**Kick-off: automated defect inspection cabinet**

Small rubber-goods plants still check headset washers by eye. They need a floor-standing cabinet that one operator feeds by hand: washers go in at the front, good ones come back to the same person, and the machine removes the bad ones. We expect to build 40 a year at a build cost of €30,000 each.

**The work.** Washers are 16 mm across and 3 mm thick with a 4 mm hole. Find dirt, pits, burrs and blocked holes down to 0.01 mm on the top, underside and wall, at 800 parts an hour. Changing to a washer of 14 mm must take under 15 minutes. For later products, each place that holds a part must bear 0.5 kg. Rejects weigh up to 50 g. They must drop where nobody can mix them back in, and be emptied without opening the electrics.

**The operator.** Parts are laid between 750 and 1,000 mm above the floor and at most 200 mm behind the front edge. Hands go in and out every few seconds, and the rate must not depend on their being clear. Whatever moves within reach must keep to the hand limits of ISO/TS 15066: 140 N held, 280 N struck, 0.49 J.

**The site.** Space is 1,700 mm wide, 1,600 deep and 2,100 high, with an 800 mm aisle all round, and the cabinet is rolled into place. The floor limits us to 700 kg. The hall is at 15 to 35 °C. Supply is 220 V, 50 Hz, at most 2 kW, with air at 6 bar through an 8 mm tube and a network socket. Electrical work follows IEC 60204-1.

**Our shop.** We do sheet metal and general machining, without moulds or press dies. Our welded frames come out up to 3 mm off, and our anodising line takes wrought aluminium only.

# The design

## 4.5 seconds and 5 microns

800 parts an hour is 3,600 / 800 = 4.5 s each. A height scan of 100 mm at 100 mm/s takes 1 s. Flash the lights, move a picker out, down, up and back: 0.3 + 1.0 + 0.4 + 0.4 + 0.6 = 2.7 s. That leaves 1.8 s to move the parts.

A 0.01 mm defect should cover two pixels. A 20 MP sensor with 2.4 micron pixels then sees only 27 x 18 mm, at 4.9 microns a pixel. A 16 mm washer has 1 mm to spare on each side, so every washer must be centred.

## Carrying washers past the cameras

| Option | At the brief's limits | Verdict |
|---|---|---|
| Loose on a turning glass disc | Hand laying is about 2 mm out; the picture allows 1 mm | Loses |
| Straight chain of holders | The return strand blocks the view from below; good parts finish at the far end, not with the operator | Loses |
| Dial with glass-bottomed nests | Centres each part, is open below, brings good parts back | Chosen |

For the hands' sake the dial stays under 10 degrees a second. At 9, with 0.2 s ramps, 1.8 s covers 14.4 degrees: 25 nests. Twelve nests would need 3.5 s a step and leave 1 s for lights and picker. The odd number puts one nest at the rear centre and two astride the front. With parts on a 500 mm radius, the loading nests lie 114 to 145 mm behind the front face.

Each nest has a 30 mm glass and a loose ring bored 17. Play of ring and washer adds up to 0.7 mm, which leaves 0.3 mm for aiming the camera.

## Hands beside a moving dial

A light curtain must stand at least 100 mm from the danger. The nest tips sweep within 50 mm of the front face, and the curtain would halt the dial at every loading. A door costs time in every cycle. So the bay stays open, and a safety-rated amplifier holds the dial to 10 degrees a second and 25 N m.

- Held: 25 / 0.45 m = 56 N at the nests' inner ends.
- Energy: inertia is about 8.4 kg m², so ½ x 8.4 x 0.175² = 0.13 J.
- Struck: at 40 N m about 250 N estimated, 275 N with every nest loaded. The lower limit takes 15 / 0.45 = 33 N off the held force and at least as much off the blow, which leaves at most 217 and 242 N.

Nest edges are rounded 3 mm and the head sides' lower edges 6 mm. The scan slide and picker run behind a smoked pane, a fixed panel above it and switched doors.

## Turning the dial and keeping it sharp

With 0.5 kg in each nest the inertia is 8.4 + 25 x 0.5 x 0.5² = 11.5 kg m². Reaching 9 degrees a second in 0.2 s takes 11.5 x 0.785 = 9 N m, plus friction. The safe limit gives 25 N m, which leaves 16 for friction, and the reducer is rated at 137. A cam indexer can't limit its force on a trapped finger as closely, and a direct-drive motor strains the cost. A 750 W servo with a 100 to 1 strain wave set does both jobs.

Eight M8 screws clamp the flexspline: 8 x 25 kN x 0.1 x 0.02 m = 400 N m, above the reducer's 333 N m peak. A crossed roller bearing, 90 x 210 x 25, takes weight and tilt in one piece.

The head cameras are sharp over roughly 0.24 mm. Rolled plate of this size can be 1 mm out, so the dial is 15 mm cast tooling plate, sold milled flat. Our line can't anodise it; it stays bare.

## Seven views, a height scan and a picker

Two front heads look down, one to inspect the top and one to confirm that a reject has gone. One camera looks up through the glass. Four look in at 45 degrees at the rear nest. Hood and heads hang on a solid 60 x 80 bar on two posts, which stand on the deck and touch no skin. An open slotted profile would twist far more.

| Axis | Needs | Has |
|---|---|---|
| Scan slide | Under 2 N to accelerate 0.8 kg at 2 m/s², plus friction | 0.32 N m x 2π / 4 mm x 0.9 = 450 N |
| Picker, across | A carriage under 1 kg | 104 N pulling, 16 mm bore at 6 bar |
| Picker, lift | 3 N for slider, cup and reject | 90 N pulling, 16 mm bore at 6 bar |
| Picker, cup | 0.5 N for 50 g | 3 N |

The cup has two lips, so it draws on the washer's face and not through its hole.

## Precision on a frame that is 3 mm off

The deck is the datum, not the weldment. It sits on ten pads with peelable shims, under M10 screws in 16 mm holes. The skins that are screwed to the frame stand 4 mm clear of it and float on M6 screws in 12.6 mm holes. The deck is aluminium: 1.74 m² x 20 mm weighs 94 kg. In steel it would weigh 273 and take the cabinet to about 780 kg.

## Pieces and processes

| Pieces | Material | Process, and what it asks |
|---|---|---|
| Base frame | S235 tube 60 x 60 x 3 | Sawn, welded; vents in closed tubes |
| Skins, doors | DC01, mostly 1.5 mm | Laser, brake; 2 mm inside bends |
| Deck | 6061-T6, 20 mm | Laser, then drilled and reamed |
| Dial | Cast tooling plate | Routed; pilot and dowel slot in one set-up |
| Drive housing, hub | 6061-T6, C45 | Turned; bearing and reducer seats in one chucking |
| Nests | 6061-T6 | Milled, anodised blue |
| Nest rings | Acetal | Turned |
| Beds, camera brackets, upper panel | 6061-T6 | Laser or milled, anodised black |
| Fascia; pane | Acrylic; PET | Laser; the pane's flange bent hot |

No piece needs a mould or die, which suits 40 a year.

## Bought parts, cables and air

Motors, reducer, bearings, slides, cylinders, cameras, lights and controls are catalogue items; a small board that switches the lights is made for the cabinet. The nests are passive, so the dial needs no slip ring. Cables rise through four 50 mm grommets in the deck. Six small ones in the upper panel pass those to buttons, screen and lamp. Those to the slides' moving parts are clamped on the columns and hang in free loops.

## Building and reaching it

1. Weld the frame; fit castors, backplate and air units.
2. Shim the deck; fit the drive, lower camera, dial and nests.
3. Add scan slide, picker, bridge, side cameras, hood, pane and upper panel.
4. Fit and shim the skins, then hatch and roof.

Tall doors open the stations, a rear hatch reaches the computer and valves, and the heads' lids come off for focusing.

## Check against the brief

- **800 an hour:** 1.8 + 2.7 s fits on paper, with no time to spare; to be tested.
- **0.01 mm:** top, two pixels, to be tested. Underside, 5.9 microns a pixel, short of two pixels: the camera must go up 11 mm on its slide and be refocused, which gives about 4.9, to be tested. Wall, 8.8 microns, barely one pixel: missed. A larger image would be sharp over less of the slanting wall. So the side cameras need lenses with electric focus, set for 2.5 microns a pixel because midway between two cameras the wall slants both ways and 0.01 mm shrinks to 0.01 x 0.71 x 0.71 = 0.005, that take the wall in sharp slices while the dial rests. Which lens gives that from the cameras' distance has to be worked out. How many slices fit into 2.7 s is to be tested; they may cost rate.
- **Change to 14 mm:** 25 rings at 15 s is about 6 minutes; to be tested.
- **0.5 kg a place:** takes 9 N m of the safe 25, so the drive manages if friction stays under 16: to be tested, as is focus under uneven load.
- **50 g rejects:** met, 3 N against 0.5 N. The bin pulls out at the rear from a closed tunnel, without opening the electrics: met. Magnets alone would let anyone mix rejects back in, so a cam lock holds its front, with a key that the operator doesn't carry. Its cam turns up into a 4 mm slot in the tunnel's roof. The finger pull has a closed back, or washers could be taken out through it: met.
- **Loading:** 870 mm high, 145 mm in: met. Hands in the bay don't stop the dial unless they block it: met.
- **Hand limits:** 56 N held and 0.18 J loaded, met. Struck, an estimated 242 N at most against 280: to be tested on each cabinet. At 40 N m it would be 275, too close to trust, so the amplifier's torque limit is 25 N m; that friction leaves room for it is to be tested. A finger can still be caught in the 12 mm under the heads, or nipped at the pane's lower edge, 6 mm above the nests, where these limits are its protection. Left open, the space above the pane would let a hand reach over it to the slides. A fixed 5 mm panel closes it, hung from the front roof beam and ending 10 mm above the bridge, so that no skin pushes on the cameras. Its gaps are at most 15 mm, and the slides run over 500 mm behind it: met.
- **Size:** 1,490 wide, 1,434 deep over key and hatch handle, 1,880 high over the lamp: met. Open doors reach at most 640 mm further, inside the aisle: met. It rolls on four castors: met.
- **Mass:** 600 kg estimated: met.
- **15 to 35 °C:** the pane grows 630 x 0.00007 x 20 = 0.9 mm at its outer screws, which have 1 mm: met there. Cooling of the electrics is to be tested.
- **Supply:** 750 + 100 + 480 + 120 = 1,450 W, about 1.7 kW with losses: met. Air and network sockets are fitted: met.
- **IEC 60204-1:** isolator at 600 mm, the lower limit itself, which a frame 3 mm off can miss: its hole must go up by at least that much; earth and stop circuits to be tested.
- **€30,000:** not costed; the parts list must be priced before release. The geared servo, folded skins and absence of tooling serve it.

The model that follows doesn't have the lenses with electric focus or the higher hole for the isolator. I'm holding its release until they are in, the parts list is priced, and both the sharper wall pictures and the dial at 25 N m have passed their trials.

design.py (build123d, millimetres) builds the pieces and their assembly, and ends with product, the parts list, where each made piece names the folder of its shop programs. Its other words: bodies: what moves as one, the first standing still; joins: how the copies of a body hold; joints: a tree, each at 0 in the pose drawn; stops: copies that meet at the end of a range; couples: gears, screws, belts and cables; cables: drawn only; order: each copy with the way it comes from, and how far; show: about six seconds of the product at work; bends: pressed aside as the other moves; yearly: how many are made in a year; spec: the ratings, loads, sizes and flows of such a product; drives: what moves each axis; tools: tool points with their payload; unit: two parts of one bought reducer or screw. Part 1 of 6:

FILE: design.py
"""Automated defect inspection cabinet: a servo dial of 25 nests with seven cameras, a profile scanner and a reject picker."""

import math
from collections import namedtuple
from functools import cache

from build123d import *


# Sheet metal of all skins. They are too large for the tumbler: their cut edges are brushed on the flat blank, and drawn square
SHEET, BEND = 1.5, 2  # thickness, inside radius
CORNER = SHEET + BEND
SEAM, WELD_GAP = 2, 4  # left between two skins, and between a skin and the welded frame, which may be 3 off; shims fill both at the screws
SKIN_HOLE, SKIN_WASHER = 12.6, (6.4, 17, 3)  # a skin floats 3 each way on its screws in the frame, under thick washers
SKIN_SHIM, SEAM_SHIM, SHIM_SLOT = 30, 16, 7

# Cabinet. The origin is on the floor under the dial's axis.
BAY = 550  # half width of header and bay
BASE = BAY - SEAM  # half width of counter, surround and plinth
SIDE = 745  # half width over the cheeks
FRONT, CHEEK_Y = -610, -455  # faces of the base and of the front cheeks
MIDDLE = 150  # the rear cheeks mirror the front ones about this y
REAR = 2 * MIDDLE - CHEEK_Y
PLINTH, EAVES, ROOF_T = 122, 1820, 2
CHEEK_FLAT, CHEEK_EASE, CHEEK_R, CHEEK_DEPTH = 40, 14, 80, 240  # flat beside the bay, radii before and after the 45 degree facet
CHEEK_FACET = SIDE - BAY - CHEEK_FLAT
REVEAL, REVEAL_TOP = 83, 155  # depth of the bay's side, and of its part behind the fascia
RETURN, RETURN_NARROW, RETURN_FOOT, RETURN_STEP = 70, 30, 740, 1730  # flanges that cheeks and side walls are screwed by
RETURN_HALF = MIDDLE - CHEEK_Y - CHEEK_DEPTH
WALL_HALF = RETURN_HALF - SEAM
WALL_DROP, HOOK_IN = 6, 18  # the side walls hook on studs in the cheeks
SILL_Z, SILL_FOOT, SILL_LIP = 676, 15, 30  # a sill in each side wall shuts the base off along the deck's edge
CHEEK_PLATE_ZS = (184, 710)  # plates shut each cheek beside floor and deck
LINTEL_D, LINTEL_SCREW_XS = 50, (-400, -100, 100, 400)  # the rear wall's top flange is screwed to the roof
STRIP_W, ACRYLIC = 22, 3  # blue trim
BAND_LOW, BAND_TOP = 660, 700
LINTEL_STRIP, LINTEL_STRIP_Z = (940, 18), 580  # behind the lintel's edge, over the front doors
BEVEL_H, BEVEL_IN, SURROUND_D = 40, 14, 180  # bevel of the plinth, depth of the base's sides
COUNTER_H, COUNTER_RISE = 63, 39
COUNTER_D = CHEEK_Y + REVEAL - FRONT
COUNTER_SLOPE = math.degrees(math.atan2(COUNTER_RISE, COUNTER_D))
COUNTER_SCREW_X = 373
GUARD_R, GUARD_Y, GUARD_HALF, GUARD_LOW, GUARD_TOP, GUARD_TOP_T = 782, -597, 542, 760, 854, 3
GUARD_WING, GUARD_HORN = (730, -258), (602, -60)  # the guard top closes the table round the dial, and ends behind the pane
GUARD_FOOT, GUARD_FOOT_AT = 25, (580, -85)
HEADER_Y, HEADER_LOW, HEADER_H, HEADER_D = -472, 1656, 204, 140
FASCIA_Y, FASCIA_LOW, FASCIA_T = -385, 1306, 4
SCREEN_W, SCREEN_H, SCREEN_Z = 531, 299, 1483
MONITOR_W, MONITOR_H, MONITOR_D, VESA = 560, 326, 40, 100  # VESA 100
STRAP_H = 140
LAMP_X, LAMP_Z, LAMP_OUT, LAMP_STEM, LAMP_LENS, LAMP_D = 454, 1720, 15, 36, 124, 23
BOX_Y, BOX_Z, BOX_W, BOX_H, BOX_D, BOX_R = -440, 1107, 84, 392, 62, 24  # button box
BUTTON_IN, BUTTON_TOP, BUTTON_PITCH, BUTTON_HOLE = 37, 134, 54, 22.3
LABEL_T, BOX_PLATE_T = 2, 3
BOX_FRONT = LABEL_T + BOX_PLATE_T
BOX_SPACER_L = BOX_D - BOX_FRONT - LABEL_T
BOX_CABLE = 32  # the leads leave so far above the top button
HATCH_W, HATCH_H, HATCH_Z, HATCH_LAP = 600, 360, 410, 24  # service opening in the rear wall
KEYHOLE_D, KEYHOLE_L = 11, 10  # the hatch hangs on its two upper corner screws
HANDLE_PITCH, HANDLE_OUT, HANDLE_D, HANDLE_Y = 120, 40, 10, -70

# Doors: trays on hidden pivots
DOOR_D, DOOR_GAP, PIVOT = 25, 4, 12  # depth, gap round it, pivot from face and edge
DOOR_OPEN, AJAR = 106.2, 4.5
OPENING, FRONT_SILL, FRONT_LINTEL = 498, 194, 590  # half width of the front and rear openings
FRONT_DOOR_W, FRONT_DOOR_H = OPENING - 1.5 * DOOR_GAP, 374
FRONT_DOOR_Z = FRONT_SILL + DOOR_GAP + FRONT_DOOR_H / 2
TALL_DOOR_H, SIDE_DOOR_Z, SIDE_OPENING = 990, 1191, 335
REAR_DOOR_Z = 1237
GRIP_W, GRIP_L, SIDE_GRIP_L, GRIP_DEEP = 24, 168, 328, 15  # finger notches
LOCK_X, LOCK_Z, LOCK_D, LOCK_FLAT, LOCK_BEZEL = 47, 376, 19, 16, 24
LUG_L, LUG_T = 48, 8
STOP_W, STOP_T, STOP_OVER, CATCH_X = 50, 3, 12, 15  # strip that the doors shut against
TALL_STOP_W, TALL_STOP_D, REAR_STOP_D = 80, 20, 30  # behind the tall doors it is a channel
MAGNET_D, MAGNET_L, MAGNET_STUD, MAGNET_GAP = 13, 20, 12, 0.3  # the gap is set on the stud, for a pull of 35 N
FLANGE_Y = 2  # middle of a door's flanges, inward from its pivot
CORD_AT, CORD_IN, CORD_TAUT = 200, 100, 100  # check cord: its hole along the door, its eye inside the cabinet, the angle that it allows
KEEPER_Z, KEEPER_SLOT = 325, 9  # a stud in the left door's edge lies behind the right door, so that one lock holds both
LOCK_L, CAM_T, CAM_SQUARE = 30, 2, 5.2
CAM_Z = LOCK_L + 0.2 + CAM_T

# Base frame, welded
TUBE, TUBE_WALL, TUBE_R = 60, 3, 5
FRAME_FRONT, FRAME_REAR = -576, REAR - SHEET - WELD_GAP
RAIL_X = BASE - SHEET - WELD_GAP - TUBE / 2
DECK_Z, DECK_T, PAD, PAD_T, PAD_X = 720, 20, 44, 15, 575
SHIM_T, DECK_SCREW_HOLE, DECK_WASHER = 2, 16, (10.5, 28, 4)  # each shim is peeled until the deck lies flat; the wide holes take 3 of weld error each way
PAD_TOP = DECK_Z - DECK_T - SHIM_T
RAIL_LOW, RAIL_HIGH = PLINTH + TUBE / 2, PAD_TOP - PAD_T - TUBE / 2
FLOOR_T = 3
FLOOR_Z = PLINTH + TUBE + FLOOR_T
POST_X = 690
LEG_YS = [MIDDLE + s * (RETURN_HALF + SHEET + WELD_GAP + TUBE / 2) for s in (-1, 1)]
END_YS = [FRAME_FRONT + TUBE / 2, FRAME_REAR - TUBE / 2]
SKIN_SCREW_ZS, POST_SCREW_ZS = (250, 560), (900, 1280, 1640)
CASTOR_X, CASTOR_H, CASTOR_PLATE, CASTOR_HOLES, CASTOR_PAD = 480, 102, 90, 70, (124, 110)
DECK_SIDE, DECK_NOSE, DECK_EDGE_Z, REAR_DECK_XS = 670, BASE - SHEET - SEAM, DECK_Z - DECK_T / 2, (-400, 0, 400)
CABLE_WAYS, CABLE_WAY_D = [(x, y) for y in (-140, 460) for x in (-630, 630)], 50

# Upper frame of 40 x 40 profile, slot 8
PROFILE, SLOT, SLOT_LIP, SLOT_DEEP, SLOT_WIDE, PROFILE_CORE = 40, 8, 4.5, 12.2, 20, 6.8
POST_YS = [MIDDLE + s * (RETURN_HALF + SHEET + PROFILE / 2) for s in (-1, 1)]
BEAM_Z, TIE_Z, TOP_BEAM_Z = 1345, 1760, EAVES - PROFILE / 2
BEAM_TOP = BEAM_Z + PROFILE / 2

# Dial and nests
DIAL_D, DIAL_T, DIAL_Z, DIAL_PILOT, DIAL_PCD = 1050, 15, 845, 50, 80
NESTS, PART_R = 25, 500
STEP = 360 / NESTS
NEST_W, NEST_T, NEST_IN, NEST_OUT = 52, 10, 50, 60  # length inward and outward from the part
NEST_Z = DIAL_Z + DIAL_T
NEST_EDGE_R = 3  # the top edges pass under heads and pane, and must not cut
GLASS_D, GLASS_PLAY, GLASS_T, GLASS_SEAT, NEST_WINDOW, DIAL_WINDOW = 30, 0.2, 2, 6, 24, 36  # the windows pass all of the lower ring light
WORK_D, WORK_HOLE, WORK_T = 16, 4, 3  # the washer that is inspected
WORK_PLAY, NEST_RING_T, NEST_RING_CONE = 1, 2, 1.8  # a loose ring with a conical mouth centres it on the glass, and is changed for another size
NEST_GRIP_D, NEST_GRIP_X, NEST_GRIP_DEEP, NEST_RING_LIP = 18, 20, 3, 0.8  # a recess lets a fingernail under the ring's chamfer
NEST_SCREW_AT, NEST_PIN_AT = (-40, 16), (-24, 18)
PIN_D, PIN_L, PIN_DRILL, PIN_TIGHT, PIN_SLIP, PIN_LAND = 6, 16, 5.8, 5.97, 6.02, 1.8  # ISO 2338 dowels; the lands of a diamond pin
PIN_SLOT_W, PIN_SLOT_DEEP, PIN_FLOAT = 6.04, 9, 0.5  # a milled slot holds a dowel across, and lets it float so far each way along
HOME_R, HOME_Z, FLAG_H = 200, 815, 6
SWITCH_GAP = 1  # half the reach of the inductive switches; each is set on its thread

# Dial drive, with heights above the deck
RING_BORE, RING_OD, RING_W, RING_PITCH, RING_PCI, RING_PCO, RING_Z = 90, 210, 25, 147.5, 112, 187, 65  # crossed roller bearing
WAVE_OD, WAVE_W, WAVE_PCD, WAVE_PD, WAVE_BOSS, WAVE_BORE, WAVE_BPCD = 110, 14, 100, 81.3, 52, 26, 40  # strain wave set 32
WAVE_CUP, WAVE_BOSS_T, WAVE_HUB, WAVE_HUB_L, WAVE_RATIO = 23.8, 6.8, 31.4, 20.2, 100
OUTPUT_Z = 62
WAVE_Z = OUTPUT_Z - WAVE_CUP
SPLINE_SEAT_Z = WAVE_Z - WAVE_W
HOUSING_D, HOUSING_H, HOUSING_FOOT, HOUSING_FOOT_T, HOUSING_PCD = 236, 93, 280, 15, 258
ADAPTER_D, ADAPTER_T, ADAPTER_PCD, DECK_HOLE = 150, 12, 132, 160
SEAL_D, SEAL_OD, SEAL_W, COVER_H, COVER_PCD = 140, 160, 13, 16, 223
HUB_TOP = DIAL_Z - DECK_Z
PILOT_PLAY, WIDE_PILOT_PLAY = 0.02, 0.04  # off the diameter of each spigot, and of those over 100
Servo = namedtuple("Servo", "side length pilot pcd ear shaft shaft_l")
DIAL_SERVO, SCAN_SERVO = Servo(80, 150, 70, 90, 10, 19, 35), Servo(40, 100, 30, 46, 5, 8, 25)
KEY_W, KEY_L, KEY_Z, COLLAR_Z, SPACER_D, END_WASHER_T = 6, 16, 26, 3, 28, 3
CLAMP_RING_BORE, CLAMP_RING_D, CLAMP_RING_T = 24, 55, 3  # eight M8 of class 12.9 at 25 kN hold the flexspline by 400 N m with grease in the joint

# Hood and the two front heads
PLATE_T = 8  # aluminium plate of the heads and camera brackets
HOOD_HALF, HOOD_LOW, HOOD_D, WING_HALF, WING_TOP = 208, 972, 42, 328, 1165
HOOD_Y, HOOD_PLATE_T = -266, 20
HOOD_BACK = HOOD_Y + SHEET + HOOD_PLATE_T
BRIDGE_X, BRIDGE_POST_W, BRIDGE_D, BRIDGE_H, BRIDGE_LOW = 630, 50, 60, 80, 1325  # solid bars on the deck carry the hood, free of the skins
BRIDGE_HALF, BRIDGE_Y, HOOD_TOP = BRIDGE_X + BRIDGE_POST_W / 2, HOOD_BACK + BRIDGE_D / 2, BRIDGE_LOW + BRIDGE_H
PANE_Y, PANE_LOW, PANE_TOP, PANE_T, BUSH_D, BUSH_T = HOOD_BACK + BRIDGE_D, 876, 1370, 6, 10, 1.5
PANE_FLANGE, PANE_FLANGE_HALF, PANE_BEND = 80, 600, 10  # stiffens the lower edge
PANEL_T, PANEL_GAP, PANEL_H, PANEL_HOLE = 5, 10, TOP_BEAM_Z - HOOD_TOP, 20  # the upper panel shuts the space over the bridge, and touches neither it nor its screws
PANEL_BACK = POST_YS[0] + PROFILE / 2 + PANEL_T
PANEL_WAYS = [(BAY - BUTTON_IN, HOOD_TOP + 70), (BAY - BUTTON_IN - 23.5, HOOD_TOP + 93), *((160 + 40 * k, SCREEN_Z + STRAP_H / 2 + 20 + 8 * k) for k in range(3)), (LAMP_X, LAMP_Z)]  # for the cables to buttons, screen and lamp
HOOD_SLOT, HOOD_SLOT_Z = (114, 4), 989
HEAD_X, HEAD_W, HEAD_L, HEAD_LOW = (HOOD_HALF + WING_HALF) / 2, WING_HALF - HOOD_HALF, 254, 882
HEAD_FRONT_H, HEAD_BROW, HEAD_REAR_H, HEAD_EDGE_R = 130, (33, 160), 198, 6
HEAD_INSIDE, HEAD_SLOPE = HEAD_W - 2 * PLATE_T, math.degrees(math.atan2(HEAD_REAR_H - HEAD_BROW[1], HEAD_L - HEAD_BROW[0]))
HEAD_BACK_LOW, HEAD_BACK_H, HEAD_CABLE, HEAD_CABLE_D = 976, 96, (250, 1040), 20
HEAD_WALL = PLATE_T + SHEET + HOOD_PLATE_T  # head back, wing and hood plate
BAY_SENSOR, BAY_SENSOR_TAPS, BAY_LENSES = (34, 16, 14), 25, 10  # under the hood
BAY_TILT, BAY_SENSOR_AT, BAY_TRIM = 23, 14, 6  # it looks down on the washer in the last nest before the right head; slots trim its aim each way
BAY_SCREW_Y, BAY_SCREW_X = HOOD_Y + 33, 11
HEAD_CAMERA_Z, ARM_LOW, ARM_H, ARM_DROP = 967, 978, 44, 8  # the arm slopes down to its camera, whose field is 27 x 18 on the washer
HEAD_SHELF_Z, HEAD_SHELF_L, HEAD_FLOOR_HOLE = 916, 64, 40  # the ring light hangs under a shelf and shines down through the floor
LID_T, LID_L, LID_PLAY = 3, HEAD_L - HEAD_BROW[0] + 2, 0.6
RIB_H, RIB_YS = 12, (20, 190)  # the lid is screwed to two ribs, and comes off for focusing

# Cameras and lights
CAMERA_W, CAMERA_L, CAMERA_TAPS, C_MOUNT = 29, 42, (10, 32), 25.4  # C-mount, 1 inch x 32
LENS_D, LENS_L = 28, 40
RING_LIGHT_D, RING_LIGHT_H, RING_LIGHT_PCD, APERTURE = 50, 18, 40, 30
SIDE_LIGHT_D, SIDE_LIGHT_BORE, SIDE_LIGHT_H, SIDE_LIGHT_PCD = 132, 96, 22, 116  # low-angle ring: it lights the washer's wall, and the side cameras look through it
SIDE_SHELF_Z, SIDE_SHELF_HOLE, LIGHT_POST, LIGHT_POST_Y = 907, 104, (40, 20), 90
SETTING, SLOT_W, GUIDE_SLOT_W = 25, 6.2, 6.04  # each way, on the slotted slides; a plain slot and a milled one
LOAD_STATION, HEAD_STATION, LOWER_STATION, SCAN_STATION, REJECT_STATION = 11, 10, 3, 2, -3  # steps from the rear nest toward +x
SIDE_TILT, SIDE_REACH, CARRIER_W, CARRIER_Z = 45, 190, 240, 210
HANGER_W, HANGER_T, HANGER_LOW, SIDE_SLIDE_W, SIDE_SLIDE_H = 80, 10, 1118, 160, 220
SIDE_PIN_Z, SIDE_KNOB_Z, SIDE_DRAG_Z = 1130, 1200, 1270  # the slide runs on a pin and on a shoulder screw, whose wave washer holds it while the knob is loose
DRAG_SHOULDER, WASHER, WAVE_WASHER_T = 12, (6.4, 12, 1.6), 0.5
LOWER_CAMERA_Z, LOWER_PIN_Z, LOWER_KNOB_Z, LOWER_Y, LOWER_SLIDE_T = 715, 728, 745, 32, 6
LOWER_POST, SHELF_T = (20, 40, 85), 5

# Scan slide and reject picker (on each bed x points to the dial's axis, y up and z out of the bed)
BED_Z, BED_T, BED_LOW, BED_HIGH = 1026, 10, -45, 54
COLUMN, COLUMN_X, COLUMN_SCREW_YS = (40, 50, 360), -130, (-30, 46)
CLAMP, CLAMP_WAYS, CLAMP_Z = (36, 14, 10), (-14, -7.5, 7.5, 14), 326  # holds the fixed end of the loops, on each column's back
RAIL_L, RAIL_W, RAIL_H, RAIL_Y, RAIL_PITCH = 180, 15, 10, -25, 40  # miniature rail 15
RAIL_PIN_X, RAIL_PIN_L, RAIL_PIN_OUT = 60, 12, 3.5  # the rail lies against two pins
CARRIAGE_H, CARRIAGE_W, CARRIAGE_L, CARRIAGE_TAPS = 16, 32, 42, (20, 25)
TABLE_TOP, TABLE_LOW, SCAN_TABLE_L, REJECT_TABLE_L = 44, -43, 30, 36  # the sensor passes over the blocks
STROKE, OVERTRAVEL, DRIVE_Y, SPINDLE_Z = 100, 6, 18, 20
BUFFER_D, BUFFER_L, BUFFER_AT = 15, 20, (-27, 9)  # it gives 7.8 before metal meets
SCAN_END, TABLE_GAP = STROKE / 2 + OVERTRAVEL, 4  # where the scan table meets a buffer; its height over the bed
LIMIT_X, LIMIT_Y = STROKE / 2 + 1 + SCAN_TABLE_L / 2, 34  # the switches trip 1 past the stroke
SCREW_D, SCREW_LEAD, NUT_D, NUT_FLANGE, NUT_FLANGE_T, NUT_PCD = 12, 4, 24, 40, 10, 32
BLOCK_W, BLOCK_H, BLOCK_LIP, END_BLOCK_T, MOTOR_PLATE_T, RETAINER_T = 72, 42, 3, 12, 12, 3
THRUST, FLOATING = (10, 26, 8), (8, 22, 7)  # bearings 7000 and 608
THRUST_SEAT, END_SEAT = 2 * THRUST[2] - 0.2, FLOATING[1] - 0.02  # depth: the retainer nips the pair; diameter: a press fit
SHOULDER = SCAN_END + SCAN_TABLE_L / 2 + BUFFER_L + BLOCK_LIP  # from the middle of the stroke
SPAN = 2 * SHOULDER - BLOCK_LIP  # from the screw's shoulder to the end bearing
END_FLOAT, END_JOURNAL, END_JOURNAL_L = 1, FLOATING[0] - 0.02, 11  # the screw's far end stops short of that bearing, and slides in it as it warms
THREAD_L = SPAN - END_FLOAT
JOURNAL_L, STUB_L, COUPLING_L, MOTOR_BACK = 26, 15, 26, 68
BLOCK_ZS = BLOCK_LIP / 2 - THRUST[2], SPAN + END_BLOCK_T / 2, MOTOR_PLATE_T / 2 - MOTOR_BACK  # the middle of each block, from the screw's shoulder
SENSOR, SENSOR_TAPS = (60, 90, 40), (-3, -38)  # profile sensor: along the stroke, high, thick
CYLINDER_X, CYLINDER_Y, CYLINDER_Z, CYLINDER_L, NOSE_D, NOSE_L = -98, 24, 27, 152, 16, 17  # ISO 6432, bore 16
CYLINDER_PLATE_W, CYLINDER_PLATE_T = 48, 10
COUPLER_X, COUPLER_D, COUPLER_L = 6, 16, 22  # floating joint between rod and table; the pick point is set on the rod's thread
LIFT, LIFT_BODY, LIFT_Y, LIFT_PLATE, HOLDER_L, CUP_H = 30, (64, 33, 63), -40, 13, 56, 18  # at the end of the lift the cup is squeezed 2
CHUTE_D, CHUTE_WALL, CHUTE_LOW, CHUTE_TOP, CHUTE_FLANGE, CHUTE_FLANGE_T = 60, 2, 290, 865, 100, 3
BIN_W, BIN_L, BIN_H = 120, 380, 100
TUNNEL_W, TUNNEL_H, TUNNEL_Y = BIN_W + 13, BIN_H + 9.5, REAR - BIN_L - 8  # the bin slides in a tunnel, which shuts its opening and the chute off from the electrics
BIN_FRONT, BIN_PULL, BIN_PULL_Z, BIN_MAGNET, BIN_MAGNET_Y = (144, 144, 3), (80, 22, 10), 28, (10, 3), 63  # the front stops on the rear wall and holds to it
PULL_CUP, PULL_CUP_Z, BIN_LOCK_Z = (90, 44, 22), 37, 78  # the cup shuts the finger pull off from the rejects; the lock's cam turns up into the tunnel's roof

# Electrics and air (on the backplate x is to the right, y up and z toward the doors)
BACKPLATE_W, BACKPLATE_H, BACKPLATE_T, BACKPLATE_FOOT = 900, 485, 2, 30
DIN_L, DIN_X, DIN_YS, DIN_W, DIN_H = 600, -130, (370, 150), 35, 7.5  # rail EN 60715, 35 x 7.5
DUCT, DUCT_YS = 40, (260, 55)
MODULES = {  # rail, x, width, height, depth
    "Mains terminals": (0, -380, 62, 48, 42), "Breaker": (0, -310, 36, 82, 70), "Mains filter": (0, -245, 55, 100, 75), "Contactor": (0, -170, 45, 80, 85),
    "Logic supply": (0, -70, 65, 125, 125), "Light supply": (0, 20, 40, 125, 113),
    "Safety relay": (1, -390, 45, 99, 114), "PLC": (1, -250, 150, 90, 83), "Signal terminals": (1, -70, 124, 48, 42), "Earth terminals": (1, 30, 62, 48, 42),
    "Network switch": (1, 90, 50, 125, 105)}
AMPLIFIERS = {"Dial amplifier": (250, 340, 55, 160, 150), "Scan amplifier": (350, 340, 40, 160, 135)}
BOARD, BOARD_CORNER, BOARD_HOLES, BOARD_XY, STANDOFF_L = (120, 80, 1.6), 3, (110, 70), (310, 130), 8
SUPPLY_TERMINAL, TRIGGER_TERMINAL, LIGHT_TERMINALS = (-54, 18), (-54, -10), [(x, -34) for x in (-24, -4, 16, 36)]  # on the light board
FLOOR_UNITS = {"Computer": (260, 60, 240, 200, 80), "Valve block": (-200, 300, 110, 100, 60), "Air regulator": (-200, 640, 120, 50, 150)}
EAR, EAR_T = 16, 3  # mounting ears of these units
FAN, FAN_D, FAN_HOLES, FAN_XS, FAN_Z = 120, 25, 105, (-130, 130), 460
ISOLATOR_XZ, MAINS_XZ, AIR_XZ, LAN_XZ, USB_YZ = (-380, 600), (-380, 260), (400, 520), (400, 420), (-482, 520)  # the isolator at the height of IEC 60204-1
FLOOR_EARTH, DECK_EARTH, WALL_EARTH_Z, EARTH_LUG_T = (-355, -420), (-400, -400), 400, 1
SIDE_EARTH_Z, SURROUND_EARTH, HATCH_EARTH = 640, (-150, 675), (-250, -60)

# Threads: pitch, clearance hole, counterbore, and the nuts and studs for sheet and tube
PITCH = {3: 0.5, 4: 0.7, 5: 0.8, 6: 1, 8: 1.25, 10: 1.5}
CLEAR = {3: 3.4, 4: 4.5, 5: 5.5, 6: 6.6, 8: 9, 10: 11}
SINK = {3: 6.5, 4: 8.5, 8: 14}
CLINCH = {4: (5.4, 7.9), 5: (6.4, 8.7)}  # hole, body
RIVET_NUT_D, RIVET_NUT_L, RIVET_NUT_NECK = 9, 11.8, 5.3  # M6, as set
STUD_D, STUD_L, TOOTHED_T, LEAD_IN = 6, 12, 0.7, 0.5
X, Y, Z = Vector(1, 0, 0), Vector(0, 1, 0), Vector(0, 0, 1)
HERE = Location()
BOTH = (-1, 1)


# Places

def frame(origin, x, z):
    return Location(Plane(origin, x_dir=x, z_dir=z))


def station(steps):
    """Looks outward along x over the nest that stands so many steps from the rear one."""
    return Rot(0, 0, 90 - steps * STEP)


def circle(pcd, count, z, start=0):
    return [Vector(pcd / 2, 0, z).rotate(Axis.Z, start + 360 * k / count) for k in range(count)]


def grid(w, h, z, x=0, y=0):
    return [(x + i * w / 2, y + j * h / 2, z) for i in BOTH for j in BOTH]


def point(at, *xyz):
    return (at * Pos(*xyz)).position


def way(at, v):
    return point(at, *v) - at.position


def facing(origin, out):
    """Looks along z, with y up."""
    return frame(origin, Z.cross(out), out)


def by_door(pivot, along, inward, z):
    return Vector(*tuple(point(pivot, along, inward, 0))[:2], z)


def hinge(wall, half, z, hand):
    """A door's pivot at half its height; hand 1 hangs on the left, seen from outside."""
    return wall * Pos(-hand * (half - DOOR_GAP - PIVOT), PIVOT, z) * Rot(0, 90 - 90 * hand, 0)


TURNED_ROUND = Pos(0, 2 * MIDDLE, 0) * Rot(0, 0, 180)
FRONT_WALL, REAR_WALL = Pos(0, FRONT, 0), Pos(0, REAR, 0) * Rot(0, 0, 180)
SIDE_WALLS = [Pos(s * SIDE, MIDDLE, 0) * Rot(0, 0, s * 90) for s in BOTH]
CHEEKS = {f"{name} cheek-{k + 1}": (end * Pos(s * BAY, CHEEK_Y, PLINTH), s) for s, name in zip(BOTH, ("Left", "Right")) for k, end in enumerate((HERE, TURNED_ROUND))}  # place, hand
DOORS = {  # copy, pivot when shut, height
    "front left door": ("Left door-1", hinge(FRONT_WALL, OPENING, FRONT_DOOR_Z, 1), FRONT_DOOR_H),
    "front right door": ("Right door-1", hinge(FRONT_WALL, OPENING, FRONT_DOOR_Z, -1), FRONT_DOOR_H),
    "left side door": ("Side door-1", hinge(SIDE_WALLS[0], SIDE_OPENING, SIDE_DOOR_Z, 1), TALL_DOOR_H),
    "right side door": ("Side door-2", hinge(SIDE_WALLS[1], SIDE_OPENING, SIDE_DOOR_Z, -1), TALL_DOOR_H),
    "rear right door": ("Rear door-1", hinge(REAR_WALL, OPENING, REAR_DOOR_Z, 1), TALL_DOOR_H),
    "rear left door": ("Rear door-2", hinge(REAR_WALL, OPENING, REAR_DOOR_Z, -1), TALL_DOOR_H)}
PIVOTS = [at for _, at, _ in DOORS.values()]
HUNG = [*PIVOTS[:2], PIVOTS[2] * Rot(0, 0, -AJAR), *PIVOTS[3:]]
CORD_PULL = Vector(CORD_AT, 0).rotate(Axis.Z, -CORD_TAUT) - Vector(CORD_AT, CORD_IN)
EYES = [frame(by_door(at, CORD_AT, CORD_IN, FLOOR_Z if k < 2 else DECK_Z), way(at, CORD_PULL), Z) for k, at in enumerate(PIVOTS)]
KEEPER = facing(by_door(PIVOTS[0], FRONT_DOOR_W - PIVOT - SHEET, FLANGE_Y, KEEPER_Z), X)
LUGS = [frame(at.position + Z * s * (h / 2 + DOOR_GAP), way(at, X), -s * Z) for _, at, h in DOORS.values() for s in BOTH]
FRONT_STOP = FRONT_WALL * Pos(0, DOOR_D, (FRONT_SILL + FRONT_LINTEL) / 2)
TALL_STOPS = [*(wall * Pos(-s * (SIDE_OPENING - CATCH_X), DOOR_D, SIDE_DOOR_Z) for s, wall in zip(BOTH, SIDE_WALLS)), REAR_WALL * Pos(0, DOOR_D, REAR_DOOR_Z)]
TALL_CATCHES = [(TALL_STOPS[0], -1), (TALL_STOPS[1], 1), (TALL_STOPS[2], -1), (TALL_STOPS[2], 1)]
FRONT_CATCH_Z, TALL_CATCH_Z, DOOR_SWITCH_Z = -120, -250, 250
MAGNETS = [*(FRONT_STOP * frame((s * CATCH_X, 0, FRONT_CATCH_Z), X, -Y) for s in BOTH), *(at * frame((s * CATCH_X, 0, TALL_CATCH_Z), X, -Y) for at, s in TALL_CATCHES)]
LOCK = frame((LOCK_X, FRONT, LOCK_Z), -X, -Y)
CASTORS = [Pos(s * CASTOR_X, y, 0) for y in (FRAME_FRONT + CASTOR_PAD[1] / 2, FRAME_REAR - CASTOR_PAD[1] / 2) for s in BOTH]
PADS = [*((s * RAIL_X, END_YS[0]) for s in BOTH), *((s * PAD_X, y) for y in LEG_YS for s in BOTH), *((s * 200, t * LEG_YS[0]) for t in (1, -1) for s in BOTH)]
DRIVE = Pos(0, 0, DECK_Z)
WAVE = DRIVE * Pos(0, 0, WAVE_Z) * Rot(180, 0, 0)
NEST_AT = [station(k) * Pos(PART_R, 0, NEST_Z) for k in range(NESTS)]
HOME = Pos(0, -HOME_R, DECK_Z)
HEAD_PART = point(station(HEAD_STATION), PART_R, 0, 0)
ARM_X = HEAD_PART.X - CAMERA_W / 2 - PLATE_T / 2
HEADS = [Pos(s * HEAD_X, HOOD_Y, HEAD_LOW) for s in BOTH]
LIDS = [at * Pos(0, HEAD_BROW[0] - HEAD_L, HEAD_BROW[1] - 2) * Rot(HEAD_SLOPE, 0, 0) for at in HEADS]
LOADED = point(NEST_AT[LOAD_STATION], 0, 0, GLASS_SEAT + GLASS_T + WORK_T)
BAY_REACH = (HOOD_LOW - LOADED.Z) / math.tan(math.radians(BAY_TILT)) - (SHEET + BAY_SENSOR[2] / 2) / math.sin(math.radians(BAY_TILT))
BAY_BRACKET = Pos(LOADED.X, LOADED.Y + BAY_REACH, HOOD_LOW)  # at its bend
PRESENCE = BAY_BRACKET * Rot(BAY_TILT, 0, 0) * Pos(0, -BAY_SENSOR_AT, -SHEET)
BRIDGE_POSTS = [Pos(s * BRIDGE_X, BRIDGE_Y, DECK_Z) for s in BOTH]
GUARD_FEET = [Pos(s * GUARD_FOOT_AT[0], GUARD_FOOT_AT[1], DECK_Z) for s in BOTH]
CLUSTER = Pos(0, PART_R, NEST_Z + NEST_T)
BRACKETS = [CLUSTER * Rot(0, 0, 45 + 90 * k) for k in range(4)]
HANGER_Y = POST_YS[1] - PROFILE / 2 - HANGER_T
DRAG = frame((0, HANGER_Y, SIDE_DRAG_Z), X, -Y)
SIDE_SHELF = Pos(0, PART_R, SIDE_SHELF_Z)
SIDE_LIGHT = SIDE_SHELF * Rot(0, 180, 0)
LOWER = station(LOWER_STATION) * Pos(PART_R, 0, 0)
LOWER_FACE = -CAMERA_W / 2 - LOWER_SLIDE_T
LOWER_POST_X, SHELF_Z = LOWER_FACE - LOWER_POST[0] / 2, DECK_Z + LOWER_POST[2]
HEAD_CAMERAS = [frame((s * HEAD_PART.X, HEAD_PART.Y, HEAD_CAMERA_Z), s * X, Z) for s in BOTH]
SIDE_CAMERAS = [at * Rot(0, SIDE_TILT, 0) * Pos(0, 0, SIDE_REACH) * Rot(0, 0, 90) for at in BRACKETS]
LOWER_CAMERA = LOWER * Pos(0, 0, LOWER_CAMERA_Z) * Rot(180, 0, 0)
CAMERAS = [*HEAD_CAMERAS, *SIDE_CAMERAS, LOWER_CAMERA]
RING_LIGHTS = [*(Pos(s * HEAD_PART.X, HEAD_PART.Y, HEAD_SHELF_Z) * Rot(0, 180, 0) for s in BOTH), LOWER * Pos(0, 0, SHELF_Z + SHELF_T)]  # each shines along its z
SCAN = station(SCAN_STATION) * frame((PART_R, -TABLE_TOP - SENSOR[2] / 2, BED_Z), -X, Y)
SPINDLE = SCAN * frame((-SHOULDER, DRIVE_Y, SPINDLE_Z), Y, X)  # at the ball screw's shoulder
SCAN_MOTOR = SPINDLE * Pos(0, 0, -MOTOR_BACK)
REJECT = station(REJECT_STATION) * frame((PART_R + STROKE / 2, -TABLE_TOP - LIFT_BODY[1] / 2, BED_Z), -X, Y)
CYLINDER = REJECT * frame((CYLINDER_X, CYLINDER_Y, CYLINDER_Z), Y, X)
REJECT_TABLE = REJECT * Pos(-STROKE / 2, 0, 0)
COUPLER = REJECT_TABLE * frame((COUPLER_X, CYLINDER_Y, CYLINDER_Z), Y, -X)
LIFTER = REJECT_TABLE * frame((0, LIFT_Y, TABLE_TOP + LIFT_BODY[1] / 2), X, Y)
COLUMNS = [bed * frame((COLUMN_X, DECK_Z - BED_Z, -BED_T - COLUMN[1] / 2), X, Y) for bed in (SCAN, REJECT)]
CLAMPS = [at * facing((0, COLUMN[1] / 2, CLAMP_Z), Y) for at in COLUMNS]
CHUTE = station(REJECT_STATION) * Pos(PART_R + STROKE, 0, 0)
BIN_FACE = facing((CHUTE.position.X, REAR, FLOOR_Z + BIN_H / 2), Y)
BIN_LOCK = BIN_FACE * Pos(0, BIN_LOCK_Z - BIN_H / 2, BIN_FRONT[2])  # drawn open, as the bin slides in
BOX = frame((BAY, BOX_Y, BOX_Z), X, -Y)
BOX_POSTS = [(-12, s * (BOX_H / 2 - 14)) for s in BOTH]
BUTTONS = [BOX * Pos(-BUTTON_IN, BUTTON_TOP - k * BUTTON_PITCH, 0) for k in range(6)]
SCREEN = Pos(0, FASCIA_Y + FASCIA_T + SHEET, SCREEN_Z)
LAMP = frame((LAMP_X, HEADER_Y, LAMP_Z), X, -Y)
BACKPLATE = frame((0, LEG_YS[0] - TUBE / 2 - BACKPLATE_T, FLOOR_Z), X, -Y)
HATCH = REAR_WALL * facing((0, 0, HATCH_Z), -Y)
FANS = [REAR_WALL * frame((x, 0, FAN_Z), X, Y) for x in FAN_XS]
INLETS = [REAR_WALL * frame((x, 0, z), X, -Y) for x, z in (ISOLATOR_XZ, MAINS_XZ, AIR_XZ, LAN_XZ)]
USB = facing((BASE, *USB_YZ), X)
EARTHS = {  # the copy that is bonded, and its lug with y along the wire; all on studs, the deck under a screw
    "Floor-1": Pos(*FLOOR_EARTH, FLOOR_Z),
    **{copy: facing(point(at, SHEET - PIVOT, FLANGE_Y, 0), way(at, X)) for (copy, *_), at in zip(DOORS.values(), HUNG)},
    **{f"Side wall-{k + 1}": at * frame((0, SHEET, SIDE_EARTH_Z), X, Y) for k, at in enumerate(SIDE_WALLS)},
    "Rear wall-1": REAR_WALL * facing((MAINS_XZ[0], SHEET, WALL_EARTH_Z), Y),
    "Surround-1": FRONT_WALL * frame((SURROUND_EARTH[0], SHEET, SURROUND_EARTH[1]), X, Y),
    "Hatch-1": HATCH * frame((*HATCH_EARTH, 0), X, -Z),
    **{copy: at * frame((s * (POST_X - BAY), CHEEK_DEPTH, WALL_EARTH_Z - PLINTH), -s * Z, Y) for copy, (at, s) in CHEEKS.items()},
    "Deck-1": frame((*DECK_EARTH, DECK_Z - DECK_T), X, -Z)}
STUDDED = list(EARTHS)[:-1]

# Screws. A spot is the middle of the face under the head, with z away from the work; grip is what the screw passes before its thread.
Screws = namedtuple("Screws", "standard d length grip spots")
CAP, BUTTON = "ISO4762", "ISO7380"


def spots(at, out, points, along=None):
    frames = at if isinstance(at, list) else [at]
    return [f * frame(p, along or (Y if abs(out.X) else X), out) for f in frames for p in points]


def wall_spots(zs, off, inward=SIDE - POST_X):
    """So far off the face of each cheek's return."""
    return [p for s in BOTH for p in spots(SIDE_WALLS, -s * X, [(s * (RETURN_HALF - off), inward, z) for z in zs], Z)]


def reveal_spots(at, y, zs, sheets):
    return [p for s in BOTH for p in spots(at, -s * X, [(s * (BAY - sheets * SHEET), y, z) for z in zs])]


BEAM_GRIP, HOOD_GRIP, PANE_GRIP, SKIN_GRIP = PROFILE - SLOT_DEEP, HOOD_PLATE_T + SHEET, PANE_T + BUSH_T, SKIN_WASHER[2] + SHEET + WELD_GAP
BEAM_AT = [(POST_YS[1], BEAM_Z), *((y, TOP_BEAM_Z) for y in POST_YS)]
SCREWS = {
    "Castor screw": Screws(CAP, 8, 20, 6, spots(CASTORS, -Z, grid(CASTOR_HOLES, CASTOR_HOLES, CASTOR_H - 6))),
    "Deck screw": Screws(CAP, 10, 35, DECK_WASHER[2] + DECK_T + SHIM_T, spots(HERE, Z, [(x, y, DECK_Z + DECK_WASHER[2]) for x, y in PADS])),
    "Post screw": Screws(CAP, 8, 40, DECK_T, spots(HERE, -Z, [(s * POST_X, y, DECK_Z - DECK_T) for y in POST_YS for s in BOTH])),
    "Beam screw": Screws(CAP, 8, 45, BEAM_GRIP, [p for s in BOTH for p in spots(HERE, s * X, [(s * (POST_X - PROFILE / 2 + BEAM_GRIP), y, z) for y, z in BEAM_AT])]),
    "Tie screw": Screws(CAP, 8, 45, BEAM_GRIP, [p for s, y in zip(BOTH, POST_YS) for p in spots(HERE, s * Y, [(t * POST_X, y + s * (BEAM_GRIP - PROFILE / 2), TIE_Z) for t in BOTH])]),
    "Bridge foot screw": Screws(CAP, 8, 40, DECK_T, spots(BRIDGE_POSTS, -Z, grid(30, 40, -DECK_T))),
    "Bridge screw": Screws(CAP, 8, 100, BRIDGE_H, spots(BRIDGE_POSTS, Z, [(0, s * 18, HOOD_TOP - DECK_Z) for s in BOTH])),
    "Housing screw": Screws(CAP, 8, 30, HOUSING_FOOT_T, spots(DRIVE, Z, circle(HOUSING_PCD, 6, HOUSING_FOOT_T, 30))),
    "Outer ring screw": Screws(CAP, 8, 35, RING_W - 8.6, spots(DRIVE, Z, circle(RING_PCO, 12, RING_Z + RING_W - 8.6))),
    "Hub screw": Screws(CAP, 8, 45, HUB_TOP - 9 - RING_Z - RING_W, spots(DRIVE, Z, circle(RING_PCI, 12, HUB_TOP - 9))),
    "Cover screw": Screws(CAP, 5, 25, COVER_H, spots(DRIVE, Z, circle(COVER_PCD, 6, HOUSING_H + COVER_H, 15))),
    "Spline screw": Screws(CAP, 5, 25, WAVE_W, spots(DRIVE, Z, circle(WAVE_PCD, 12, WAVE_Z))),
    "Flexspline screw": Screws(CAP, 8, 25, WAVE_BOSS_T + CLAMP_RING_T, spots(DRIVE, -Z, circle(WAVE_BPCD, 8, OUTPUT_Z - WAVE_BOSS_T - CLAMP_RING_T))),
    "Adapter screw": Screws(CAP, 6, 25, ADAPTER_T, spots(DRIVE, -Z, circle(ADAPTER_PCD, 6, 0))),
    "Dial motor screw": Screws(CAP, 5, 20, DIAL_SERVO.ear, spots(DRIVE, -Z, circle(DIAL_SERVO.pcd, 4, -DIAL_SERVO.ear, 45))),
    "Shaft screw": Screws(CAP, 6, 20, END_WASHER_T + TOOTHED_T, spots(DRIVE, Z, [(0, 0, WAVE_Z + END_WASHER_T + TOOTHED_T)])),
    "Dial screw": Screws(CAP, 8, 20, DIAL_T - 8.5, spots(HERE, Z, circle(DIAL_PCD, 6, NEST_Z - 8.5, 15))),
    "Nest screw": Screws(CAP, 4, 16, NEST_T - 4.5, spots(NEST_AT, Z, [(NEST_SCREW_AT[0], s * NEST_SCREW_AT[1], NEST_T - 4.5) for s in BOTH])),
    "Home flag": Screws(CAP, 6, 12, 0, spots(HERE, -Z, [(0, -HOME_R, DIAL_Z)])),
    "Home screw": Screws(CAP, 5, 20, STOP_T, spots(HOME, Z, [(s * 9, -44, STOP_T) for s in BOTH])),
    "Column screw": Screws(CAP, 6, 35, DECK_T, spots(COLUMNS, -Z, grid(22, 32, -DECK_T))),
    "Cable clamp screw": Screws(CAP, 4, 20, CLAMP[2], spots(CLAMPS, Z, [(0, 0, CLAMP[2])])),
    "Bed screw": Screws(CAP, 6, 20, BED_T, spots([SCAN, REJECT], Z, [(COLUMN_X + s * 10, y, 0) for s in BOTH for y in COLUMN_SCREW_YS])),
    "Rail screw": Screws(CAP, 4, 16, BED_T, spots([SCAN, REJECT], -Z, [((k - 1.5) * RAIL_PITCH, RAIL_Y, -BED_T) for k in range(4)])),
    "Block screw": Screws(CAP, 4, 20, BED_T, spots(SPINDLE, -Y, [(s * 31, -SPINDLE_Z - BED_T, z) for z in BLOCK_ZS for s in BOTH])),
    "Retainer screw": Screws(CAP, 3, 10, RETAINER_T, spots(SPINDLE, -Z, grid(28, 28, -2 * THRUST[2] - RETAINER_T))),
    "Scan motor screw": Screws(CAP, 4, 12, SCAN_SERVO.ear, spots(SCAN_MOTOR, -Z, circle(SCAN_SERVO.pcd, 4, -SCAN_SERVO.ear, 45))),
    "Ball nut screw": Screws(BUTTON, 4, 20, NUT_FLANGE_T, spots(SPINDLE, -Z, circle(NUT_PCD, 4, SHOULDER - SCAN_TABLE_L / 2 - NUT_FLANGE_T, 45))),
    "Scan table screw": Screws(CAP, 3, 10, 7, spots(SCAN, Z, grid(*CARRIAGE_TAPS, CARRIAGE_H + 7, y=RAIL_Y))),
    "Sensor screw": Screws(CAP, 4, 50, SENSOR[2], spots(SCAN, Z, [(0, y, TABLE_TOP + SENSOR[2]) for y in SENSOR_TAPS])),
    "Cylinder plate screw": Screws(CAP, 4, 20, BED_T, spots(CYLINDER, -Y, [(s * 19, -CYLINDER_Z - BED_T, CYLINDER_PLATE_T / 2) for s in BOTH])),
    "Reject table screw": Screws(CAP, 3, 10, 7, spots(REJECT_TABLE, Z, grid(*CARRIAGE_TAPS, CARRIAGE_H + 7, y=RAIL_Y))),
    "Lifter screw": Screws(CAP, 4, 40, LIFT_BODY[1], spots(LIFTER, -Y, [(s * 12, -LIFT_BODY[1] / 2, z) for s in BOTH for z in (15, 40)])),
    "Chute screw": Screws(CAP, 5, 20, CHUTE_FLANGE_T, spots(CHUTE, Z, [(s * 41, 0, DECK_Z + CHUTE_FLANGE_T) for s in BOTH])),
    "Lower post screw": Screws(CAP, 5, 30, DECK_T, spots(LOWER, -Z, [(LOWER_POST_X, LOWER_Y + s * 12, DECK_Z - DECK_T) for s in BOTH])),
    "Shelf screw": Screws(CAP, 4, 12, SHELF_T, spots(LOWER, Z, [(LOWER_POST_X, LOWER_Y + s * 12, SHELF_Z + SHELF_T) for s in BOTH])),
    "Lower light screw": Screws(BUTTON, 3, 12, SHELF_T, spots(RING_LIGHTS[2], -Z, circle(RING_LIGHT_PCD, 2, -SHELF_T, 90))),
    "Lower camera screw": Screws(CAP, 3, 10, LOWER_SLIDE_T, spots(LOWER_CAMERA, -X, [(LOWER_FACE, 0, z) for z in CAMERA_TAPS])),
    "Head light screw": Screws(BUTTON, 3, 16, PLATE_T, spots(RING_LIGHTS[:2], -Z, circle(RING_LIGHT_PCD, 2, -PLATE_T, 90))),
    "Head camera screw": Screws(CAP, 3, 12, PLATE_T, spots(HEAD_CAMERAS, -X, [(-CAMERA_W / 2 - PLATE_T, 0, z) for z in CAMERA_TAPS])),
    "Side camera screw": Screws(CAP, 3, 12, PLATE_T, spots(SIDE_CAMERAS, -X, [(-CAMERA_W / 2 - PLATE_T, 0, z) for z in CAMERA_TAPS])),
    "Bracket screw": Screws(CAP, 4, 16, PLATE_T, spots(BRACKETS, Z, [(x, -CAMERA_W / 2 - PLATE_T / 2, CARRIER_Z + PLATE_T) for x in (115, 140)])),
    "Light post screw": Screws(CAP, 5, 30, DECK_T, spots(HERE, -Z, [(s * 12, PART_R + LIGHT_POST_Y, DECK_Z - DECK_T) for s in BOTH])),
    "Side shelf screw": Screws(CAP, 4, 12, SHELF_T, spots(SIDE_SHELF, Z, [(s * 12, LIGHT_POST_Y, SHELF_T) for s in BOTH])),
    "Side light screw": Screws(CAP, 3, 10, SHELF_T, spots(SIDE_LIGHT, -Z, circle(SIDE_LIGHT_PCD, 4, -SHELF_T))),
    "Carrier screw": Screws(CAP, 4, 20, PLATE_T, spots(CLUSTER, -Z, [(s * 68, HANGER_Y - PART_R - PLATE_T / 2, CARRIER_Z) for s in BOTH])),
    "Hanger screw": Screws(CAP, 6, 20, HANGER_T, spots(HERE, -Y, [(s * 25, HANGER_Y, BEAM_Z) for s in BOTH])),
    "Head screw": Screws(CAP, 5, 30, HOOD_GRIP, spots(HERE, Y, [(s * HEAD_X + x, HOOD_BACK, z) for s in BOTH for x in (-40, 40) for z in (990, 1060)])),
    "Arm screw": Screws(CAP, 4, 40, HEAD_WALL, spots(HERE, Y, [(s * ARM_X, HOOD_BACK, ARM_LOW + z) for s in BOTH for z in (10, ARM_H - 10)])),
    "Lid screw": Screws(BUTTON, 3, 12, LID_T, spots(LIDS, Z, [(s * 30, y, 0) for y in RIB_YS for s in BOTH])),
    "Hood screw": Screws(CAP, 8, 40, HOOD_GRIP, spots(HERE, -Y, [(x, HOOD_Y, z) for x in (-170, 0, 170) for z in (BRIDGE_LOW + 18, HOOD_TOP - 18)])),
    "Bay sensor screw": Screws(CAP, 3, 8, SHEET, spots(PRESENCE, Z, [(s * BAY_SENSOR_TAPS / 2, 0, SHEET) for s in BOTH])),
    "Bay bracket screw": Screws(BUTTON, 4, 8, 2 * SHEET, spots(HERE, -Z, [(LOADED.X + s * BAY_SCREW_X, BAY_SCREW_Y, HOOD_LOW - SHEET) for s in BOTH])),
    "Pane screw": Screws(BUTTON, 6, 20, PANE_GRIP, spots(HERE, Y, [(x, PANE_Y + PANE_GRIP, PANE_TOP - 25) for x in (-570, -260, 260, 570)])),
    "Pane corner screw": Screws(BUTTON, 6, 20, PANE_GRIP, spots(HERE, Y, [(s * BRIDGE_X, PANE_Y + PANE_GRIP, z) for s in BOTH for z in (920, 1130)])),
    "Upper panel screw": Screws(BUTTON, 6, 16, PANEL_T, spots(HERE, Y, [(x, PANEL_BACK, TOP_BEAM_Z) for x in (-600, -200, 200, 600)])),
    "Guard foot screw": Screws(CAP, 6, 35, DECK_T, spots(GUARD_FEET, -Z, [(0, 0, -DECK_T)])),
    "Guard screw": Screws(BUTTON, 6, 16, GUARD_TOP_T, spots(GUARD_FEET, Z, [(0, 0, GUARD_TOP + GUARD_TOP_T - DECK_Z)])),
    "Leg screw": Screws(CAP, 6, 25, SKIN_GRIP, wall_spots(SKIN_SCREW_ZS, SKIN_WASHER[2])),
    "Wall screw": Screws(BUTTON, 6, 16, 2 * SHEET + SEAM, wall_spots(POST_SCREW_ZS, SEAM + SHEET)),
    "Surround screw": Screws(BUTTON, 6, 25, SKIN_GRIP, [p for s in BOTH for p in spots(HERE, s * X, [(s * (BASE + SKIN_WASHER[2]), END_YS[0], z) for z in SKIN_SCREW_ZS], Y)]),
    "Counter screw": Screws(BUTTON, 6, 16, SHEET, spots(HERE, -Y, [(s * COUNTER_SCREW_X, FRONT, DECK_EDGE_Z) for s in BOTH])),
    "Counter side screw": Screws(BUTTON, 6, 16, SHEET + SEAM, [p for s in BOTH for p in spots(HERE, s * X, [(s * BASE, -490, DECK_EDGE_Z)], -Z)]),
    "Rear screw": Screws(BUTTON, 6, 25, SKIN_GRIP, spots(HERE, Y, [(s * RAIL_X, REAR + SKIN_WASHER[2], z) for s in BOTH for z in SKIN_SCREW_ZS], Z)),
    "Rear deck screw": Screws(BUTTON, 6, 16, SHEET, spots(HERE, Y, [(x, REAR, DECK_EDGE_Z) for x in REAR_DECK_XS])),

    "Lintel screw": Screws(BUTTON, 5, 10, ROOF_T + SHEET, spots(HERE, Z, [(x, REAR - LINTEL_D + 15, EAVES + ROOF_T) for x in LINTEL_SCREW_XS])),
    "Hatch screw": Screws(BUTTON, 5, 8, 2 * SHEET, spots(HATCH, Z, [(i * (HATCH_W + HATCH_LAP) / 2, j * (HATCH_H + HATCH_LAP) / 2, SHEET) for i in (-1, 0, 1) for j in BOTH])),
    "Handle screw": Screws(CAP, 5, 10, SHEET, spots(HATCH, -Z, [(s * HANDLE_PITCH / 2, HANDLE_Y, 0) for s in BOTH])),
    "Header screw": Screws(CAP, 5, 10, 2 * SHEET, reveal_spots(HERE, CHEEK_Y + 35, (1700, 1790), 1)),
    "Rear top screw": Screws(CAP, 5, 10, 2 * SHEET, reveal_spots(TURNED_ROUND, CHEEK_Y + 35, (1700, 1790), 1)),
    "Fascia screw": Screws(CAP, 5, 10, 3 * SHEET, reveal_spots(HERE, CHEEK_Y + REVEAL_TOP - 18, (SCREEN_Z - 45, SCREEN_Z + 45), 2)),
    "Monitor screw": Screws(CAP, 4, 10, SHEET, spots(SCREEN, Y, [(i * VESA / 2, MONITOR_D + SHEET, j * VESA / 2) for i in BOTH for j in BOTH])),
    "Roof screw": Screws(BUTTON, 6, 12, ROOF_T, spots(HERE, Z, [(x, y, EAVES + ROOF_T) for y in POST_YS for x in (-600, 0, 600)])),
    "Label screw": Screws(BUTTON, 4, 12, BOX_FRONT, spots(BOX, Z, [(x, y, 0) for x, y in BOX_POSTS])),
    "Box cover screw": Screws(BUTTON, 4, 10, LABEL_T, spots(BOX, -Z, [(x, y, -BOX_D) for x, y in BOX_POSTS])),
    "Cam screw": Screws(BUTTON, 4, 8, 0.1, spots(LOCK, -Z, [(0, 0, -CAM_Z)])),
    "Bin cam screw": Screws(BUTTON, 4, 8, 0.1, spots(BIN_LOCK, -Z, [(0, 0, -CAM_Z)])),
    "Fan screw": Screws(BUTTON, 4, 10, SHEET, spots(FANS, -Z, grid(FAN_HOLES, FAN_HOLES, -SHEET))),
    "Backplate screw": Screws(CAP, 6, 16, BACKPLATE_T, [*spots(BACKPLATE, Z, [(s * 420, RAIL_HIGH - FLOOR_Z - 4, 0) for s in BOTH]), *spots(BACKPLATE, Y, [(s * 441, BACKPLATE_T, 17) for s in BOTH])]),
    "DIN rail screw": Screws(BUTTON, 4, 8, 1 + BACKPLATE_T, spots(BACKPLATE, Z, [(DIN_X + s * 285, y, 1) for y in DIN_YS for s in BOTH])),
    "Duct screw": Screws(BUTTON, 4, 8, 2 + BACKPLATE_T, spots(BACKPLATE, Z, [(DIN_X + s * 250, y, 2) for y in DUCT_YS for s in BOTH])),
    "Amplifier screw": Screws(CAP, 4, 10, EAR_T + BACKPLATE_T, spots(BACKPLATE, Z, [(x, y + s * (h + EAR) / 2, EAR_T) for x, y, _, h, _ in AMPLIFIERS.values() for s in BOTH])),
    "Board screw": Screws(CAP, 3, 8, BOARD[2], spots(BACKPLATE, Z, grid(*BOARD_HOLES, STANDOFF_L - BACKPLATE_T + BOARD[2], *BOARD_XY))),
    "Unit screw": Screws(CAP, 6, 16, EAR_T, spots(HERE, Z, [(x, y + s * (h + EAR) / 2, FLOOR_Z + EAR_T) for x, y, _, h, _ in FLOOR_UNITS.values() for s in BOTH])),
    "Earth screw": Screws(CAP, 6, 12, EARTH_LUG_T + TOOTHED_T, spots(EARTHS["Deck-1"], Z, [(0, 0, EARTH_LUG_T + TOOTHED_T)])),
}
SLOTTED = ["Hanger screw", "Wall screw", "Roof screw", "Upper panel screw"]  # each has a slot nut
CLINCHED = ["Header screw", "Rear top screw", "Fascia screw"]  # each has a clinch nut in a cheek
FLOATED = ["Leg screw", "Surround screw", "Rear screw"]  # each has a thick washer on the skin and a shim behind it
SEAMED = ["Wall screw", "Counter side screw"]  # each has a shim in its seam
RIVETED = [*FLOATED, "Backplate screw", "Unit screw"]  # each has a rivet nut in the base frame
KEYHOLED = (2, 6)  # of the hatch's screws

# Dowels go in pairs. The second forgives their pitch: by 0.04 as a diamond pin in a hole, or by 0.5 as a round pin in a slot
# A place lies between them on the joint's face, with x toward the second and z toward the piece that slips on.
Dowels = namedtuple("Dowels", "pitch places")
DOWELS = {
    "Housing": Dowels(HOUSING_PCD, [DRIVE]),
    "Nest": Dowels(2 * NEST_PIN_AT[1], spots(NEST_AT, Z, [(NEST_PIN_AT[0], 0, 0)], Y)),
    "Column": Dowels(36, spots(COLUMNS, Z, [(0, -1, 0)], -Y)),  # off centre: its screws go in only when it faces the right way
    "Bed": Dowels(52, spots([SCAN, REJECT], Z, [(COLUMN_X, sum(COLUMN_SCREW_YS) / 2, -BED_T)], Y)),
    "Block": Dowels(46, spots(SPINDLE, Y, [(0, -SPINDLE_Z, z) for z in BLOCK_ZS])),
    "Cylinder": Dowels(22, spots(CYLINDER, Y, [(0, -CYLINDER_Z, CYLINDER_PLATE_T / 2)])),
    "Bridge": Dowels(2 * BRIDGE_X, spots(HERE, Z, [(0, BRIDGE_Y, z) for z in (DECK_Z, BRIDGE_LOW)])),
    "Hood": Dowels(170, spots(HERE, -Y, [(0, HOOD_BACK, BRIDGE_LOW + BRIDGE_H / 2)]))}
SLOT_DOWELS = ("Housing", "Column", "Hood")
PIN_KINDS = {name: {"pin": BOTH} if name in SLOT_DOWELS else {"pin": [-1], "diamond pin": [1]} for name in DOWELS}  # and the ends at which each stands


def under(name, more=0):
    return [p * Pos(0, 0, -SCREWS[name].grip - more) for p in SCREWS[name].spots]


def behind(*names):
    return [p * Rot(180, 0, 0) for name in names for p in under(name)]


AT = {  # every copy of every piece but the screws
    "Long rail": [frame((s * RAIL_X, FRAME_FRONT, z), X, Y) for z in (RAIL_LOW, RAIL_HIGH) for s in BOTH],
    "End rail": [frame((TUBE / 2 - RAIL_X, y, z), Y, X) for z in (RAIL_LOW, RAIL_HIGH) for y in END_YS],
